To: design
From: engineering manager
Subject: kick-off, adjustable wrench

Maintenance fitters and farm mechanics want one open-ended wrench in the pocket instead of a roll of fixed ones. We will make an adjustable wrench for them, 50,000 a year.

What it has to do:
- Fit any hexagon nut or bolt head up to M24 (36 mm across flats), and bear on the whole length of the flat.
- Be set by the thumb of the hand that holds it, with no more than 10 N, and go from shut to fully open in at most 10 turns or strokes.
- Keep its setting under load, and when lifted off the nut, shaken or carried.
- Let the user preset the opening to the nearest millimetre before reaching the nut.
- Turn a nut where the handle can swing only 50°. The user may turn the wrench over between strokes.

Strength:
- A one-hand pull of 400 N must give at least 65 N m and leave a factor of 1.5 against yield, whichever way up the wrench is.
- Proof torque is 480 N m on a 32 mm hexagonal bar, normal duty. The wrench must still work afterwards.

Size:
- Length at most 330 mm, mass at most 850 g.
- At most 22 mm thick anywhere and 14 mm at the jaw tips, to get in beside flanges and pipes.
- Room for a gloved hand 110 mm across.
- It must hang on a 10 mm hook.

Environment: outdoors, -20 to 60 °C, rain, mud and oil, and drops of 1.5 m onto concrete.

We are an ordinary hand-tool maker. We have presswork, welding, machining, forging, heat treatment and finishing in house, and the usual suppliers of castings, springs, sintered parts, plastics, rubber, wood, fasteners and bar.

---

**What the nut does to the wrench**

A 32 mm hexagon has flats 32/√3 = 18.5 mm long, and the jaws push at opposite ends of opposite flats. The proof torque therefore spreads the jaws with 480 N m / 18.5 mm = 26 kN. At the hand, 219 mm from the nut's centre, it is a pull of 2,200 N. These two forces size the steel. The 400 N working pull at the same place gives about 90 N m.

**Decisions**

1. **Jaws at 22.5° to the handle.** A hexagon repeats every 60°, so a wrench with its jaws square to the handle, like a monkey wrench, needs 60° of swing. With the head at an angle a, turning the wrench over leaves steps of 2a and 60° - 2a. Any angle from 5° to 25° meets the 50° limit. I take 22.5°, which needs 45°.

2. **300 mm long.** A gloved hand at the tail end of the grip is centred at least 179 mm from the nut, so 400 N gives 72 N m. A 250 mm wrench would give about 52 N m and miss the 65.

3. **Jaws 33.5 mm deep, opening 37 mm.** Seated just clear of the radius at the root of the sliding jaw's face, an M24 nut has its flat between 11.0 and 31.8 mm from the rails. The jaws cover that. The cheeks taper at 6° a side, from a 20 mm head to 12 mm at the tips.

4. **A worm and rack set the jaw.** A toothed latch sets faster, but with teeth of the 5 mm pitch used here it could leave up to 5 mm of slack on a nut. A worm stops anywhere.
   - Lead is 5 mm, single start, so 37.8 mm of travel takes 7.6 turns.
   - At the 7.25 mm pitch radius the lead angle is atan(5 / 45.6) = 6.3°. The friction angle is about 8.5° at a coefficient of 0.15, so the jaw cannot turn the worm. Two starts would halve the turns, but at 12.4° the thread's friction alone would no longer hold.
   - On a 32 mm bar three threads are in mesh. If they share equally, each carries 8.7 kN. The thread's strength is left to the proof test.

5. **The worm stands proud for the thumb.** It lies about 70 mm in front of the grip, so the hand moves forward along the neck to set it. It is 17.5 mm across and the neck behind the head is 10 mm thick, so the worm stands more than 3 mm proud of both faces. Sixty fine serrations give grip. Its flat end passes the thrust straight into the window's wall, so the pin carries mainly the sideways part, 26 kN × tan 14.5° = 6.7 kN.

6. **A keyhole guide.** The nut acts up to 30 mm in front of the rails and the worm pushes 15 mm behind them, so the sliding jaw tips with 26 kN × 45 mm = 1.2 kN m. Its shoulders on the rails and the leading end of its bar, about 40 mm apart, resist with about 29 kN each.
   - A T-slot would do the same job, but its inner corners raise stress and cannot be drilled. A round bore can be drilled and reamed.
   - The bore is 11 mm, which leaves 4.5 mm of steel on each side in the 20 mm head. The slot to the mouth is 7.5 mm wide, so the 10.85 mm bar cannot pull through.
   - The back of the bar is relieved by 0.2 mm. Without that, its clearance of 0.075 mm would close before the 0.08 mm at the rails, and the rack's crests would take the load.

7. **A spring on the worm.** The worm has 0.2 mm of end play. A small compression spring round the pin pushes it against the wall that takes the load. Two active coils of 0.6 mm wire, pressed from 6 to 3.7 mm, give 5.8 N. The drag is there to stop the worm drifting, and costs the thumb about 5.8 × 0.15 × (5 + 3.2) / 8.75 = 0.8 N.

8. **Two stops.** Closing ends when the jaw faces meet. Opening ends at 37.8 mm, when the thread's square-cut end meets uncut bar beyond the rack's ninth gap. The jaw cannot fall out while the worm is in place.

9. **One steel forging from fixed jaw to tail.** The frame and sliding jaw are 42CrMo4, hardened to 46 and 48 HRC, with a yield near 1,280 MPa in the frame. At the front of the grip the handle is 7 × 25 mm. At proof it sees 2,200 N × 109 mm / 729 mm³ = 330 MPa, and about a tenth more once the edges are rounded. The head is worked harder than the handle.

10. **A moulded grip.** It is 128 mm long and 15 mm thick, and swells from 31 to 40 mm toward the tail. It fills a flute in each face of the handle and lies between two steel shoulders.

11. **Scale and hook.** One cheek has a tick every millimetre from 0 to 37, and the sliding jaw has an index mark. The tail has a hexagonal hole 14 mm across flats.

**Making 50,000 a year**

- **Frame:** drop forged flat, with 7° of draft and one parting plane. Rails, jaw face and scale are milled (the scale 0.5 mm deep, as grinding later takes 0.3 mm off the cheek), the guide and pin hole drilled, and the slot, notch and window broached. Then it is hardened, ground and nickel-chrome plated. Every cutter needs a straight way in.
- **Sliding jaw:** drop forged, with the slide and rack broached, then milled, hardened, ground and plated. Clearances allow for the plating.
- **Worm:** C45 bar, turned, threaded, knurled and bored. The thread's end is milled, then the worm is hardened and nickel plated.
- **Pin:** 23MnB4, cold headed with a rolled knurl, hardened and zinc plated.
- **Spring:** bought, coiled from spring wire, phosphated and oiled.
- **Grip:** TPE, injection moulded onto the plated frame.

**Putting it together**

1. Mould the grip onto the frame.
2. Oil the guide and slide the jaw in from the open edge of the head.
3. Put the spring in the worm's pocket, squeeze it, and slip the worm into the window and into mesh.
4. Pass the pin through the worm and spring into its blind hole, and press its knurl in to just below the frame's edge.
5. Run the jaw from end to end, and check its play and the scale's zero.

**Check against the brief**

| Target | Verdict |
|---|---|
| Nuts to M24, whole flat | Met: opens 37 mm, jaws 33.5 mm deep |
| Thumb, 10 N | About 0.8 N calculated when clean; to be tested with mud |
| 10 turns | Met: 7.6 |
| Setting stays | Locks by calculation at a friction coefficient of 0.15; oily threads and shaking to be tested |
| Preset to 1 mm | 1 mm ticks; reading to be tested with the jaw's play |
| 50° swing | Met: 45° |
| 65 N m at 400 N | Met with the hand at the tail end of the grip: 72 N m; with the hand at its front end, small nuts still get about 67 N m |
| Factor 1.5 at 400 N | Estimated 650 MPa at worst, a factor of 2; to be tested |
| Proof, 480 N m | Missed: local yielding expected, with about 2,000 MPa at the window's corner against a yield near 1,280; the head has to be reworked, then tested |
| 330 mm long | Met: 300 mm |
| 850 g | Estimated 0.7 kg; to be weighed |
| 22 mm thick, 14 mm at tips | Met: 20 and 12 mm |
| Gloved hand, 110 mm | Met: 128 mm |
| 10 mm hook | Met: 14 mm hole |
| Weather and drops | To be tested |

**Where it is weak**

- The proof torque is not carried wholly elastically. I estimate 1,290 MPa through the root of the sliding jaw's web and about 2,000 MPa at the window's front corner, and more there with the wrench turned over. I expect a small local set that leaves the wrench usable, but steel of 46 HRC breaks near 1,500 MPa, so the corner could crack instead. The corners have a 3 mm radius. Before release the head needs more steel round the window, which the model does not yet have, and must then take the 480 N m both ways up. Thickness alone won't do it: at the 22 mm allowed, the steel beside the 11 mm guide grows from 9 to 11 mm, which still leaves about 2,000 × 9 / 11 = 1,640 MPa. The window's size and place, its corner radius and the steel around it have to be worked out together, to bring the corner below 1,280 MPa with the wrench either way up. The sliding jaw's web should just stay elastic, as its harder steel yields near 1,350 MPa.
- Heavy pulls should go toward the sliding jaw's side, for the same reason.
- The thread runs out thin at the worm's thrust end. It still needs a square cut there, like the one at its other end.
- The guide's clearances let the jaw's tip move sideways by an estimated 0.7 to 1.0 mm.
- The slide is not sealed and needs cleaning and oil.

design.py (build123d, millimetres) builds the pieces and their assembly, and ends with product, the parts list, where each made piece names the folder of its shop programs. Its other words: bodies: what moves as one, the first standing still; joins: how the copies of a body hold; joints: a tree, each at 0 in the pose drawn; holds_by: the pair that keeps a setting, or hand, or load; stops: copies that meet at the end of a range; couples: gears, screws, belts and cables; springs: their two ends; order: each copy with the way it comes from, and how far; show: about six seconds of the product at work; yearly: how many are made in a year; spec: the ratings, loads, sizes and flows of such a product; tolerances: datums, sizes and fits that matter, by piece.

FILE: design.py
"""Adjustable wrench, 300 mm long, 37 mm opening.

Frame, jaw and grip lie about their parting plane, z = 0. The jaw faces are y = 0, the rails x = 0.
"""
from functools import cache
from math import atan, cos, degrees, pi, radians, sin, tan

from build123d import *


OPENING = 37  # takes ISO 4032 nuts up to M24, 36 across flats
OVERTRAVEL = 0.8  # from there to the stop
GAP = 1

# Forgings
DRAFT, EDGE_R, FLOOR_R, RIM_R = 7, 1.5, 2, 1
STOCK = 2.5  # at the parting, on the edges that are milled
CHEEK_STOCK = 0.3  # ground off each coined cheek after hardening

# Handle: u runs along it, v across it
HEAD_ANGLE = 22.5
HANDLE = Location((0, -16.5, 0), -HEAD_ANGLE)
SLANT = 20  # of the grip's ends and of the recess's far end
WAIST_U, WAIST_W, HANDLE_TAPER = 75, 24, 1.6
TAIL_U, TAIL_W, TAIL_R = 263, 29, 15
NECK_T, SEAT_T = 10, 7  # thickness of the bare handle and of the steel under the grip
SHOULDER_GAP, SHOULDER_RUN = 0.7, 1.5
FLUTE_W, FLUTE_DEPTH, FLUTE_END = 15, 1.5, 10  # I-section under the grip, which it keys
RECESS_U, RECESS_W, RECESS_DEPTH, RECESS_WALL = 84.5, 11, 1.5, 45
HEX_U, HEX_AF, HEX_R = 247, 14, 1
DISH_R, DISH_DEPTH, DISH_WALL = 10, 2.5, 35

# Head
HEAD_T, RAIL_T, CHEEK_TAPER, CROWN_R = 20, 19, 6, 60  # thicknesses
STEP_X, STEP_RUN, STEP_DROP, RAMP_X = 15.8, 1.2, 1.6, 23
JAW_DEPTH = 33.5
ROOT_X, ROOT_ANGLE = -3.5, 30  # the jaws' roots follow a hexagon
ROOT_R = 4.5  # eases the fixed jaw's root
WINDOW_X0, WINDOW_X1, WINDOW_Y0, WINDOW_Y1 = 13, 34, -41.5, -24.5
FRONT_R, BACK_R = 3, 1.5  # the window's corners are rounded against cracks
# The window as forged, from the parting up: z, and how far its front, back and sides stand inside the broached ones
WINDOW_ROWS = [(0, 1.8, 1, 1.8), (8, 0.3, -6, 1), (11, -3.9, -7, -2.3)]
SCALE_Y, TICK_DEPTH, INDEX_L = -14.5, 0.2, 3.5
TICKS = {1: 2, 5: 3, 10: 4}  # every so many mm, a tick of this length

# Keyhole guide and its clearances before plating
GUIDE_X, GUIDE_D, SLOT_W, SLOT_R = 11.5, 11, 7.5, 2
SLOT_X, NOTCH_X, NOTCH_DEPTH = -2.5, -12.5, 14  # the slot's floor; the notch in the fixed jaw, which slopes like the web
GUIDE_PLAY, RAIL_PLAY = 0.15, 0.08
CREST_RELIEF = 0.2  # off the back of the bar, so that the shoulders land on the rails before the rack touches the bore

# Sliding jaw
BAR_D, WEB_T = GUIDE_D - GUIDE_PLAY, SLOT_W - GUIDE_PLAY
BAR_Y0, BAR_Y1, NOSE_R = -34.5, 20.5, 7
HEEL_Y, CORNER_X, CORNER_Y = -24, -5.5, -10
WEB_X, WEB_ROOT_R = -7, 7  # where the web's edge runs into the jaw face
STEP_R, UNDERCUT_R = 1, 0.5  # between the web and the cut corner, and between the web and the shoulder

# Worm and rack: single start, right hand
LEAD, FLANK = 5, 14.5
WORM_X, WORM_D, WORM_ROOT_D, GROOVE_W, PITCH_R = 22.5, 17.5, 10.5, 2, 7.25
END_PLAY, END_CHAMFER = 0.2, 0.4  # the ends are flat out to the pitch circle
BLUNT_T, BLUNT_R = 1.8, 2  # the thread's upper end is cut off square where its root is this thick
SERRATIONS, SERRATION_DEPTH = 60, 0.25
RACK_Y, RACK_GAPS = -32, 9  # the thread's square end meets the uncut bar beyond the last gap and stops the opening
BACKLASH, TIP_CLEARANCE, RACK_ROOT_R = 0.15, 0.25, 0.4
LEAD_ANGLE = degrees(atan(LEAD / (2 * pi * PITCH_R)))
WORM_L = WINDOW_Y1 - WINDOW_Y0 - END_PLAY
GROOVE_Z = (RACK_Y - GAP - WINDOW_Y0) % LEAD
BLUNT_ANGLE = 360 * ((WORM_L - BLUNT_T - GROOVE_W / 2 - GROOVE_Z) / LEAD % 1)
BLUNT_PATH_R, BLUNT_DEPTH, BLUNT_SWEEP = WORM_ROOT_D / 2 + 0.1 + BLUNT_R, BLUNT_T + 0.1, 360 * BLUNT_T / LEAD

# Pin and spring
PIN_HOLE_D, PIN_D, PIN_L, PIN_CHAMFER = 5.5, 5.4, 36, 0.6
KNURL_D, KNURL_L = 5.6, 11.5  # the pin's outer end, pressed in to just below the frame's edge
PIN_Y, PIN_HOLE_Y = -54, -17
POCKET_D, POCKET_DEPTH = 7.2, 3.5
SPRING_D, SPRING_WIRE, SPRING_COILS, SPRING_FREE = 7, 0.6, 2, 6
SPRING_L = POCKET_DEPTH + END_PLAY

# Grip
GRIP_U0, GRIP_U1, GRIP_EDGE_R = 96, 224, 1.2
GRIP_WIDTHS = [(88, 31), (118, 32.5), (148, 35.5), (178, 39), (205, 40), (234, 39.5)]  # u, width
GRIP_T = 15
PANEL_U, PANEL_L, PANEL_W, PANEL_DEPTH = 116.5, 27, 10.5, 0.8


def slope(angle):
    return tan(radians(angle))


def cheek_z(x):
    return RAIL_T / 2 + x * slope(CHEEK_TAPER)


def half_width(u):
    return WAIST_W / 2 + (u - WAIST_U) * slope(HANDLE_TAPER)


def on_handle(u, v, r=0):
    x, y, _ = (HANDLE * Pos(u, v)).position
    return x, y, r


def slanted(u, v, r):
    """The corner v off the handle's axis, on the slanted line through u."""
    return on_handle(u - v * slope(SLANT), v, r)


# Outlines, as corners: x, y, radius
FRAME_OUTLINE = [
    (-STOCK, -60.5, 2), (18, -55.5, 60), on_handle(63, -half_width(63), 65), on_handle(240, -half_width(240), 100),
    on_handle(TAIL_U, -TAIL_W / 2, TAIL_R), on_handle(TAIL_U, TAIL_W / 2, TAIL_R), on_handle(240, half_width(240), 100),
    on_handle(46.5, half_width(46.5), 60), (18.5, 14, 25), (7, 24, 13), (-20, 15, 65),
    (-JAW_DEPTH, 2, 3), (-JAW_DEPTH, -STOCK, 2), (-5, -STOCK, 3), (-STOCK, -7, 3)]
RECESS_OUTLINE = [
    (28, WINDOW_Y0, 3), on_handle(57, -RECESS_W / 2, 50), slanted(RECESS_U, -RECESS_W / 2, 3), slanted(RECESS_U, RECESS_W / 2, 3),
    on_handle(50, RECESS_W / 2, 60), (35, WINDOW_Y1 + 0.5, 8), (28, WINDOW_Y1 + 0.5, 3)]
DISH_OUTLINE = [
    slanted(HEX_U - DISH_R - 1, DISH_R, 3), slanted(HEX_U - DISH_R - 1, -DISH_R, 9.5),
    on_handle(HEX_U + DISH_R, -DISH_R, 9.5), on_handle(HEX_U + DISH_R, DISH_R, 9.5)]
MOUTH = [(0, -69, 0), (0, ROOT_X / slope(ROOT_ANGLE), ROOT_R), (ROOT_X, 0, ROOT_R), (-42, 0, 0)]
WINDOW = [(WINDOW_X0, WINDOW_Y0, FRONT_R), (WINDOW_X1, WINDOW_Y0, BACK_R), (WINDOW_X1, WINDOW_Y1, BACK_R), (WINDOW_X0, WINDOW_Y1, FRONT_R)]
JAW_OUTLINE = [
    (-JAW_DEPTH, STOCK, 2), (-JAW_DEPTH, -2, 3), (-20.5, -15, 70), (1, HEEL_Y, 5), (6.5, BAR_Y0, 3),
    (18.5, RACK_Y + 1, 3), (18.5, BAR_Y1, NOSE_R), (2, BAR_Y1, 3), (-8.5, STOCK, 5)]
JAW_FACE = [(-42, 0, 0), (WEB_X, 0, WEB_ROOT_R), (WEB_X + 27 * slope(ROOT_ANGLE), 27, 0)]
CUT_CORNER = [(CORNER_X * (1 - y / CORNER_Y), y, 0) for y in (CORNER_Y - 2, 4)]
FACE_END = [(-12, 0, 0), (CORNER_X - 1, 0, 0), (-1, -1, 0)]  # falls away to clear the fixed jaw's root
NOTCH = Location((NOTCH_X, 0, 0), -ROOT_ANGLE)
RACK = Location((WORM_X, RACK_Y, 0), (-LEAD_ANGLE, 0, 0))


def rounded(corners):
    """A face from its corners."""
    with BuildSketch(mode=Mode.PRIVATE) as sketch:
        Polygon(*[c[:2] for c in corners], align=None)
        for x, y, r in corners:
            if r:
                fillet(sketch.vertices().sort_by_distance((x, y, 0))[0], r)
    face = sketch.face()
    return face if face.normal_at().Z > 0 else -face


def drafted(face, z, height, angle):
    """A prism on a face at level z, whose sides lean in by angle."""
    base = Plane((0, 0, z), z_dir=(0, 0, height))
    prism = Solid.extrude(Pos(0, 0, z) * face, (0, 0, height))
    return prism.draft(prism.faces() - prism.faces().filter_by(base), base, angle)


def pocket(face, z, depth, wall):
    """A forged hollow, with a fillet round its floor."""
    hollow = drafted(face, z, -depth, wall)
    return hollow.fillet(FLOOR_R, hollow.faces().sort_by(Axis.Z)[0].edges())


def top_edges(part):
    """The edges between a forging's drafted sides and its upper faces."""
    rim = {e for f in part.faces() if abs(f.normal_at().Z - sin(radians(DRAFT))) < 1e-3 for e in f.edges()}
    return [e for f in part.faces() if f.normal_at().Z > 0.3 for e in f.edges() if e in rim]


def tick(y, x0, x1):
    """A V-groove in the tapered cheek."""
    x, side = (x0 + x1) / 2, TICK_DEPTH * 2 ** 0.5
    return Pos(x, y, cheek_z(x)) * Rot(0, -CHEEK_TAPER, 0) * Box(x1 - x0, side, side, rotation=(45, 0, 0), mode=Mode.PRIVATE)


def cheek(stock):
    """The side view of the cheek, from its crown to beyond the jaws' tips."""
    return [((HEAD_T - RAIL_T) / 2 / slope(CHEEK_TAPER), HEAD_T / 2 + stock, CROWN_R), (-50, cheek_z(-50) + stock, 0)]


def ground_head():
    """The room between the two ground cheeks."""
    side = [(300, HEAD_T / 2, 0), *cheek(0)]
    return Solid.extrude(Plane.XZ.offset(200) * rounded(side + [(x, -z, r) for x, z, r in side[::-1]]), (0, 400, 0))


def slot_section(floor, back):
    """The slot across its length: x, z."""
    return rounded([(back, -SLOT_W / 2, 0), (back, SLOT_W / 2, 0), (floor, SLOT_W / 2, SLOT_R), (floor, -SLOT_W / 2, SLOT_R)])


@cache
def frame_forging():
    top, neck, seat, run = HEAD_T / 2 + CHEEK_STOCK, NECK_T / 2, SEAT_T / 2, SHOULDER_RUN
    side_view = [(-50, 0, 0), (300, 0, 0), (300, neck, 0), (RAMP_X, neck, 6), (STEP_X + STEP_RUN, top - STEP_DROP, 2), (STEP_X, top, 1.6),
                 *cheek(CHEEK_STOCK)]
    reach = (GRIP_U1 - GRIP_U0) / 2 * cos(radians(SLANT)) + SHOULDER_GAP
    shoulder = [(reach, seat, 1), (reach + run, neck, 2), (reach + 5, neck, 0), (reach + 5, top, 0)]
    middle = HANDLE * Pos((GRIP_U0 + GRIP_U1) / 2)
    with BuildPart() as forging:
        add(drafted(rounded(FRAME_OUTLINE), 0, top + 0.5, DRAFT))
        extrude(Plane.XZ * rounded(side_view), 200, both=True, mode=Mode.INTERSECT)
        # Seat for the grip, between two slanted shoulders
        extrude(middle * Rot(90, SLANT, 0) * rounded(shoulder + [(-x, z, r) for x, z, r in shoulder[::-1]]), 50, both=True, mode=Mode.SUBTRACT)
        fillet(top_edges(forging.part), EDGE_R)
        # Recess in the neck, flute under the grip, dish in the tail
        with BuildSketch(middle, mode=Mode.PRIVATE) as flute:
            SlotOverall(GRIP_U1 - GRIP_U0 - 2 * FLUTE_END, FLUTE_W)
        add([pocket(rounded(RECESS_OUTLINE), neck, RECESS_DEPTH, RECESS_WALL), pocket(flute.sketch.face(), seat, FLUTE_DEPTH, RECESS_WALL),
             pocket(rounded(DISH_OUTLINE), neck, DISH_DEPTH, DISH_WALL)], mode=Mode.SUBTRACT)
        fillet([e for f in forging.faces().filter_by(Plane.XY) for rim in f.inner_wires() for e in rim.edges()], RIM_R)
        # Hanging hole
        with BuildSketch(HANDLE * Pos(HEX_U), mode=Mode.PRIVATE) as hexagon:
            RegularPolygon(HEX_AF / 2, 6, major_radius=False)
            fillet(hexagon.vertices(), HEX_R)
        add(drafted(hexagon.sketch.face(), 0, top, -DRAFT), mode=Mode.SUBTRACT)
        # Window, bevelled toward the jaws and toward the recess
        for z, front, back, sides in WINDOW_ROWS:
            x0, x1 = WINDOW_X0 + front, WINDOW_X1 - back
            with BuildSketch(Plane.XY.offset(z)), Locations(((x0 + x1) / 2, (WINDOW_Y0 + WINDOW_Y1) / 2)):
                RectangleRounded(x1 - x0, WINDOW_Y1 - WINDOW_Y0 - 2 * sides, EDGE_R)
        loft(ruled=True, mode=Mode.SUBTRACT)
        mirror(about=Plane.XY)
    return forging.part


def make_frame():
    with BuildPart() as frame:
        add(frame_forging())
        add(ground_head(), mode=Mode.INTERSECT)
        extrude(rounded([*MOUTH, (-42, -69, 0)]), HEAD_T, both=True, mode=Mode.SUBTRACT)
        extrude(rounded(WINDOW), HEAD_T, both=True, mode=Mode.SUBTRACT)
        # Keyhole guide, and the notch that takes the web when the jaws shut
        with BuildSketch(Plane.XZ):
            add(slot_section(SLOT_X, GUIDE_X))
            with Locations((GUIDE_X, 0)):
                Circle(GUIDE_D / 2)
        extrude(amount=70, both=True, mode=Mode.SUBTRACT)
        extrude(NOTCH * (Plane.XZ * slot_section(0, NOTCH_DEPTH)), 40, both=True, mode=Mode.SUBTRACT)
        # Pin hole, which ends blind beyond the window; its drill point is drawn flat
        with Locations(Plane.XZ.offset(5 - PIN_Y)), Locations((WORM_X, 0)):
            Hole(PIN_HOLE_D / 2, 5 + PIN_HOLE_Y - PIN_Y)
        # Scale
        lengths = [max(length for step, length in TICKS.items() if mm % step == 0) for mm in range(OPENING + 1)]
        add([tick(SCALE_Y - mm, -1, length) for mm, length in enumerate(lengths)], mode=Mode.SUBTRACT)
    return frame.part


@cache
def jaw_forging():
    pad = BAR_D / 2 + 1
    side_view = [(-50, 0, 0), (30, 0, 0), (30, pad, 0), (5, pad, 3), (2, cheek_z(2) + CHEEK_STOCK, 2), cheek(CHEEK_STOCK)[-1]]
    with BuildPart() as forging:
        add(drafted(rounded(JAW_OUTLINE), 0, HEAD_T / 2 + 0.5, DRAFT))
        extrude(Plane.XZ * rounded(side_view), 50, both=True, mode=Mode.INTERSECT)
        fillet(top_edges(forging.part), RIM_R)
        mirror(about=Plane.XY)
    return forging.part


def slide_section():
    """What is cut away on one side to leave the shoulder, the web and the bar: x, z."""
    with BuildSketch(mode=Mode.PRIVATE) as bar, Locations((GUIDE_X, 0)):
        Circle(BAR_D / 2)
        with Locations((-CREST_RELIEF, 0)):
            Circle(BAR_D / 2, mode=Mode.INTERSECT)
    with BuildSketch(mode=Mode.PRIVATE) as waste:
        add(rounded([(-RAIL_PLAY, WEB_T / 2, 0), (GUIDE_X, WEB_T / 2, 0), (GUIDE_X, 0, 0), (20, 0, 0), (20, 12, 0), (-RAIL_PLAY, 12, 0)]))
        add(bar.sketch, mode=Mode.SUBTRACT)
        with Locations((-RAIL_PLAY, WEB_T / 2 + UNDERCUT_R)):
            Circle(UNDERCUT_R)
    return waste.face()


def rack_section():
    """The gaps of the rack, square to its teeth and measured from the worm's axis: the worm's thread and the backlash."""
    half = lambda r: (LEAD - GROOVE_W + BACKLASH) / 2 - (r - WORM_ROOT_D / 2) * slope(FLANK)
    flank = [(-r, half(r), c) for r, c in ((WORM_ROOT_D / 2, 0), (WORM_D / 2 + TIP_CLEARANCE, RACK_ROOT_R))]
    with BuildSketch(mode=Mode.PRIVATE) as gaps:
        with Locations(*[(0, k * LEAD * cos(radians(LEAD_ANGLE))) for k in range(RACK_GAPS)]):
            add(rounded(flank + [(x, -y, c) for x, y, c in flank[::-1]]))
    return gaps.sketch


def make_sliding_jaw():
    with BuildPart() as jaw:
        add(jaw_forging())
        add(ground_head(), mode=Mode.INTERSECT)
        extrude(rounded([*JAW_FACE, (-42, 27, 0)]), HEAD_T, both=True, mode=Mode.SUBTRACT)
        # Each side is cut down to the web: along the slide, behind the cut corner and beyond the jaw face
        with BuildPart(mode=Mode.PRIVATE) as sides:
            with BuildSketch(Plane.XY.offset(WEB_T / 2)):
                add(rounded([*CUT_CORNER, *[(5, y, 0) for _, y, _ in CUT_CORNER[::-1]]]))
            extrude(amount=HEAD_T)
            fillet(sides.faces().sort_by(Axis.Z)[0].edges().sort_by(Axis.X)[0], STEP_R)
            with BuildSketch(Plane.XY.offset(WEB_T / 2)):
                add(rounded([*FACE_END, (5, 27, 0), (-12, 27, 0)]))
            extrude(amount=HEAD_T)
            extrude(Plane.XZ * slide_section(), 50, both=True)
            mirror(about=Plane.XY)
        add(sides.part, mode=Mode.SUBTRACT)
        # Rack, its teeth leaning at the worm's lead angle
        extrude(RACK * rack_section(), BAR_D, both=True, mode=Mode.SUBTRACT)
        # Index mark for the scale
        add(tick(SCALE_Y, -INDEX_L, 1), mode=Mode.SUBTRACT)
    return jaw.part


def make_worm():
    r, root, bore, floor = WORM_D / 2, WORM_ROOT_D / 2, PIN_HOLE_D / 2, WORM_L - POCKET_DEPTH
    flank = [(x, GROOVE_W / 2 + (x - root) * slope(FLANK)) for x in (root, r + 0.5)]
    with BuildSketch(Plane.XZ) as groove:
        Polygon(*[(x, -z) for x, z in flank], *flank[::-1], align=None)
    turn = sweep(groove.sketch, Helix(LEAD, LEAD, root), is_frenet=True)
    with BuildPart() as worm:
        with BuildSketch(Plane.XZ):
            Polygon((bore, 0), (PITCH_R, 0), (r, END_CHAMFER), (r, WORM_L - END_CHAMFER), (PITCH_R, WORM_L),
                    (POCKET_D / 2, WORM_L), (POCKET_D / 2, floor), (bore, floor), align=None)
        revolve(axis=Axis.Z)
        # Straight knurl for the thumb
        with BuildSketch(), PolarLocations(r, SERRATIONS):
            RegularPolygon(SERRATION_DEPTH, 4)
        extrude(amount=WORM_L, mode=Mode.SUBTRACT)
        for k in range(-1, 4):
            add(Pos(0, 0, GROOVE_Z + k * LEAD) * turn, mode=Mode.SUBTRACT)
        # The thread's square end, which is the opening stop
        with BuildSketch(Location((0, 0, WORM_L), BLUNT_ANGLE)):
            SlotArc(Edge.make_circle(BLUNT_PATH_R, start_angle=0, end_angle=BLUNT_SWEEP), 2 * BLUNT_R)
            with Locations((BLUNT_PATH_R, 0)):
                Rectangle(r, 2 * BLUNT_R, align=(Align.MIN, Align.CENTER))
        extrude(amount=-BLUNT_DEPTH, mode=Mode.SUBTRACT)
    return worm.part


def pin_profile():
    r, knurl = PIN_D / 2, KNURL_D / 2
    return [(0, 0), (knurl - 0.3, 0), (knurl, 0.3), (knurl, KNURL_L), (r, KNURL_L + PIN_CHAMFER),
            (r, PIN_L - PIN_CHAMFER), (r - PIN_CHAMFER, PIN_L), (0, PIN_L)]


def make_worm_pin():
    with BuildPart() as pin:
        # The straight knurl is drawn plain
        with BuildSketch(Plane.XZ):
            Polygon(*pin_profile(), align=None)
        revolve(axis=Axis.Z)
    return pin.part


def make_worm_spring():
    with BuildPart() as spring:
        # The coils are drawn as the sleeve that they fill
        with BuildSketch():
            Circle(SPRING_D / 2)
            Circle(SPRING_D / 2 - SPRING_WIRE, mode=Mode.SUBTRACT)
        extrude(amount=SPRING_L)
    return spring.part


def grip_body():
    with BuildPart() as body:
        for u, width in GRIP_WIDTHS:
            with BuildSketch(Plane.YZ.offset(u)):
                SlotOverall(width, GRIP_T)
        loft()
        front, back = [Plane((u, 0, 0), z_dir=(1, slope(SLANT), 0)) for u in (GRIP_U0, GRIP_U1)]
        split(bisect_by=front, keep=Keep.TOP)
        split(bisect_by=back, keep=Keep.BOTTOM)
        fillet(body.faces().filter_by(front).edges(), GRIP_EDGE_R)
        # Sunken panel
        with Locations((PANEL_U, 0, GRIP_T / 2)):
            Box(PANEL_L, PANEL_W, 2 * PANEL_DEPTH, mode=Mode.SUBTRACT)
    return body.part


def make_grip():
    with BuildPart() as grip:
        # Moulded onto the handle, filling its flutes
        add(grip_body())
        add(HANDLE.inverse() * frame_forging(), mode=Mode.SUBTRACT)
    return grip.part


LEAN = degrees(atan((HEAD_T - GRIP_T) / 2 / (on_handle(GRIP_U1, 0)[0] - STEP_X)))
LYING = Location((0, 0, HEAD_T / 2 + STEP_X * slope(LEAN)), (0, LEAN, 0))
ALONG_Y = Rot(-90, 0, 0)


def at(x, y, z=0):
    return list((LYING * Pos(x, y, z)).position)


def way(x, y, z=0):
    return list((Rot(0, LEAN, 0) * Pos(x, y, z)).position)


if __name__ == "__main__":
    assembly = Compound(children=[
        LYING * make_frame(),  # Frame-1
        LYING * Pos(0, -GAP) * make_sliding_jaw(),  # Sliding jaw-1
        LYING * Pos(WORM_X, WINDOW_Y0) * ALONG_Y * make_worm(),  # Worm-1
        LYING * Pos(WORM_X, WINDOW_Y1 - SPRING_L) * ALONG_Y * make_worm_spring(),  # Worm spring-1
        LYING * Pos(WORM_X, PIN_Y) * ALONG_Y * make_worm_pin(),  # Worm pin-1
        LYING * HANDLE * make_grip(),  # Grip-1
    ])

TRAVEL = OPENING + OVERTRAVEL - GAP
SHUT, OPEN = -360 * GAP / LEAD, 360 * TRAVEL / LEAD  # of the worm

product = {
    "name": "Adjustable wrench, 300 mm",
    "yearly": 50000,
    "pieces": {
        # Frame and jaw have a satin nickel-chrome plate, the worm a dark nickel plate and the spring a phosphate coat
        "Frame": {"folder": "frame", "material": "alloy steel 42CrMo4", "finish": "satin steel"},
        "Sliding jaw": {"folder": "sliding_jaw", "material": "alloy steel 42CrMo4", "finish": "satin steel"},
        "Worm": {"folder": "worm", "material": "steel C45", "finish": "dark steel"},
        "Worm pin": {"folder": "worm_pin", "material": "bolt steel 23MnB4", "finish": "zinc steel"},
        "Worm spring": {"folder": "worm_spring", "material": "spring steel", "finish": "blackened steel"},
        "Grip": {"folder": "grip", "material": "TPE", "finish": "black rubber"},
    },
    "bodies": {"frame": ["Frame-1", "Grip-1", "Worm pin-1", "Worm spring-1"], "worm": ["Worm-1"], "jaw": ["Sliding jaw-1"]},
    "joins": [["Grip-1", "Frame-1", "overmould"], ["Worm pin-1", "Frame-1", "press"]],
    "tolerances": {"Worm pin": {"features": [{"at": [KNURL_D / 2, 0, KNURL_L / 2], "size": [0, 0.1]}]}},
    "joints": [
        {"name": "worm", "type": "hinge", "on": "frame", "moves": "worm", "at": at(WORM_X, WINDOW_Y0), "axis": [0, 1, 0],
         "range": [SHUT, OPEN], "holds_by": ["Worm-1", "Frame-1"]},
        {"name": "jaw", "type": "slide", "on": "frame", "moves": "jaw", "at": at(GUIDE_X, 0), "axis": [0, -1, 0], "range": [-GAP, TRAVEL]},
    ],
    "couples": [{"follows": "jaw", "drive": "worm", "ratio": LEAD / 360, "between": ["Sliding jaw-1", "Worm-1"]}],
    "stops": [{"joint": "jaw", "at": -GAP, "between": ["Sliding jaw-1", "Frame-1"]},
              {"joint": "jaw", "at": TRAVEL, "between": ["Sliding jaw-1", "Worm-1"]}],
    "springs": [{"copy": "Worm spring-1", "from": ["worm", at(WORM_X, WINDOW_Y1 - SPRING_L)], "to": ["frame", at(WORM_X, WINDOW_Y1)]}],
    "order": [
        {"put": ["Frame-1"]},
        {"put": ["Grip-1"], "from": [0, 0, 1], "travel": 25},  # moulded onto the frame
        {"put": ["Sliding jaw-1"], "from": [0, -1, 0], "travel": 85},
        {"group": "worm", "steps": [{"put": ["Worm-1"]}, {"put": ["Worm spring-1"], "from": [0, 1, 0], "travel": 8}]},
        {"put": ["@worm"], "path": [way(2.5, 0), way(0, 0, 25)]},
        {"put": ["Worm pin-1"], "from": [0, -1, 0], "travel": 42},
    ],
    "spec": {
        "size": [None, None, HEAD_T], "grams": 710, "use": "held, outdoor", "celsius": [-20, 60], "drop_mm": 1500,
        "work": [{"drive": "worm", "by": "finger", "out": "jaw", "travel": OPENING}],
        # The proof torque of 480 N m: the pull on the grip, and the force with which a 32 mm bar then spreads the jaws
        "loads": [{"on": "Grip-1", "newtons": 2200, "way": way(-slope(HEAD_ANGLE), -1), "at": at(*on_handle(200, 0))},
                  {"joint": "jaw", "newtons": 26000}],
    },
    "show": [{"move": {"worm": OPEN}, "seconds": 3}, {"move": {"worm": SHUT}, "seconds": 2.5}, {"move": {"worm": 0}, "seconds": 0.5}],
}
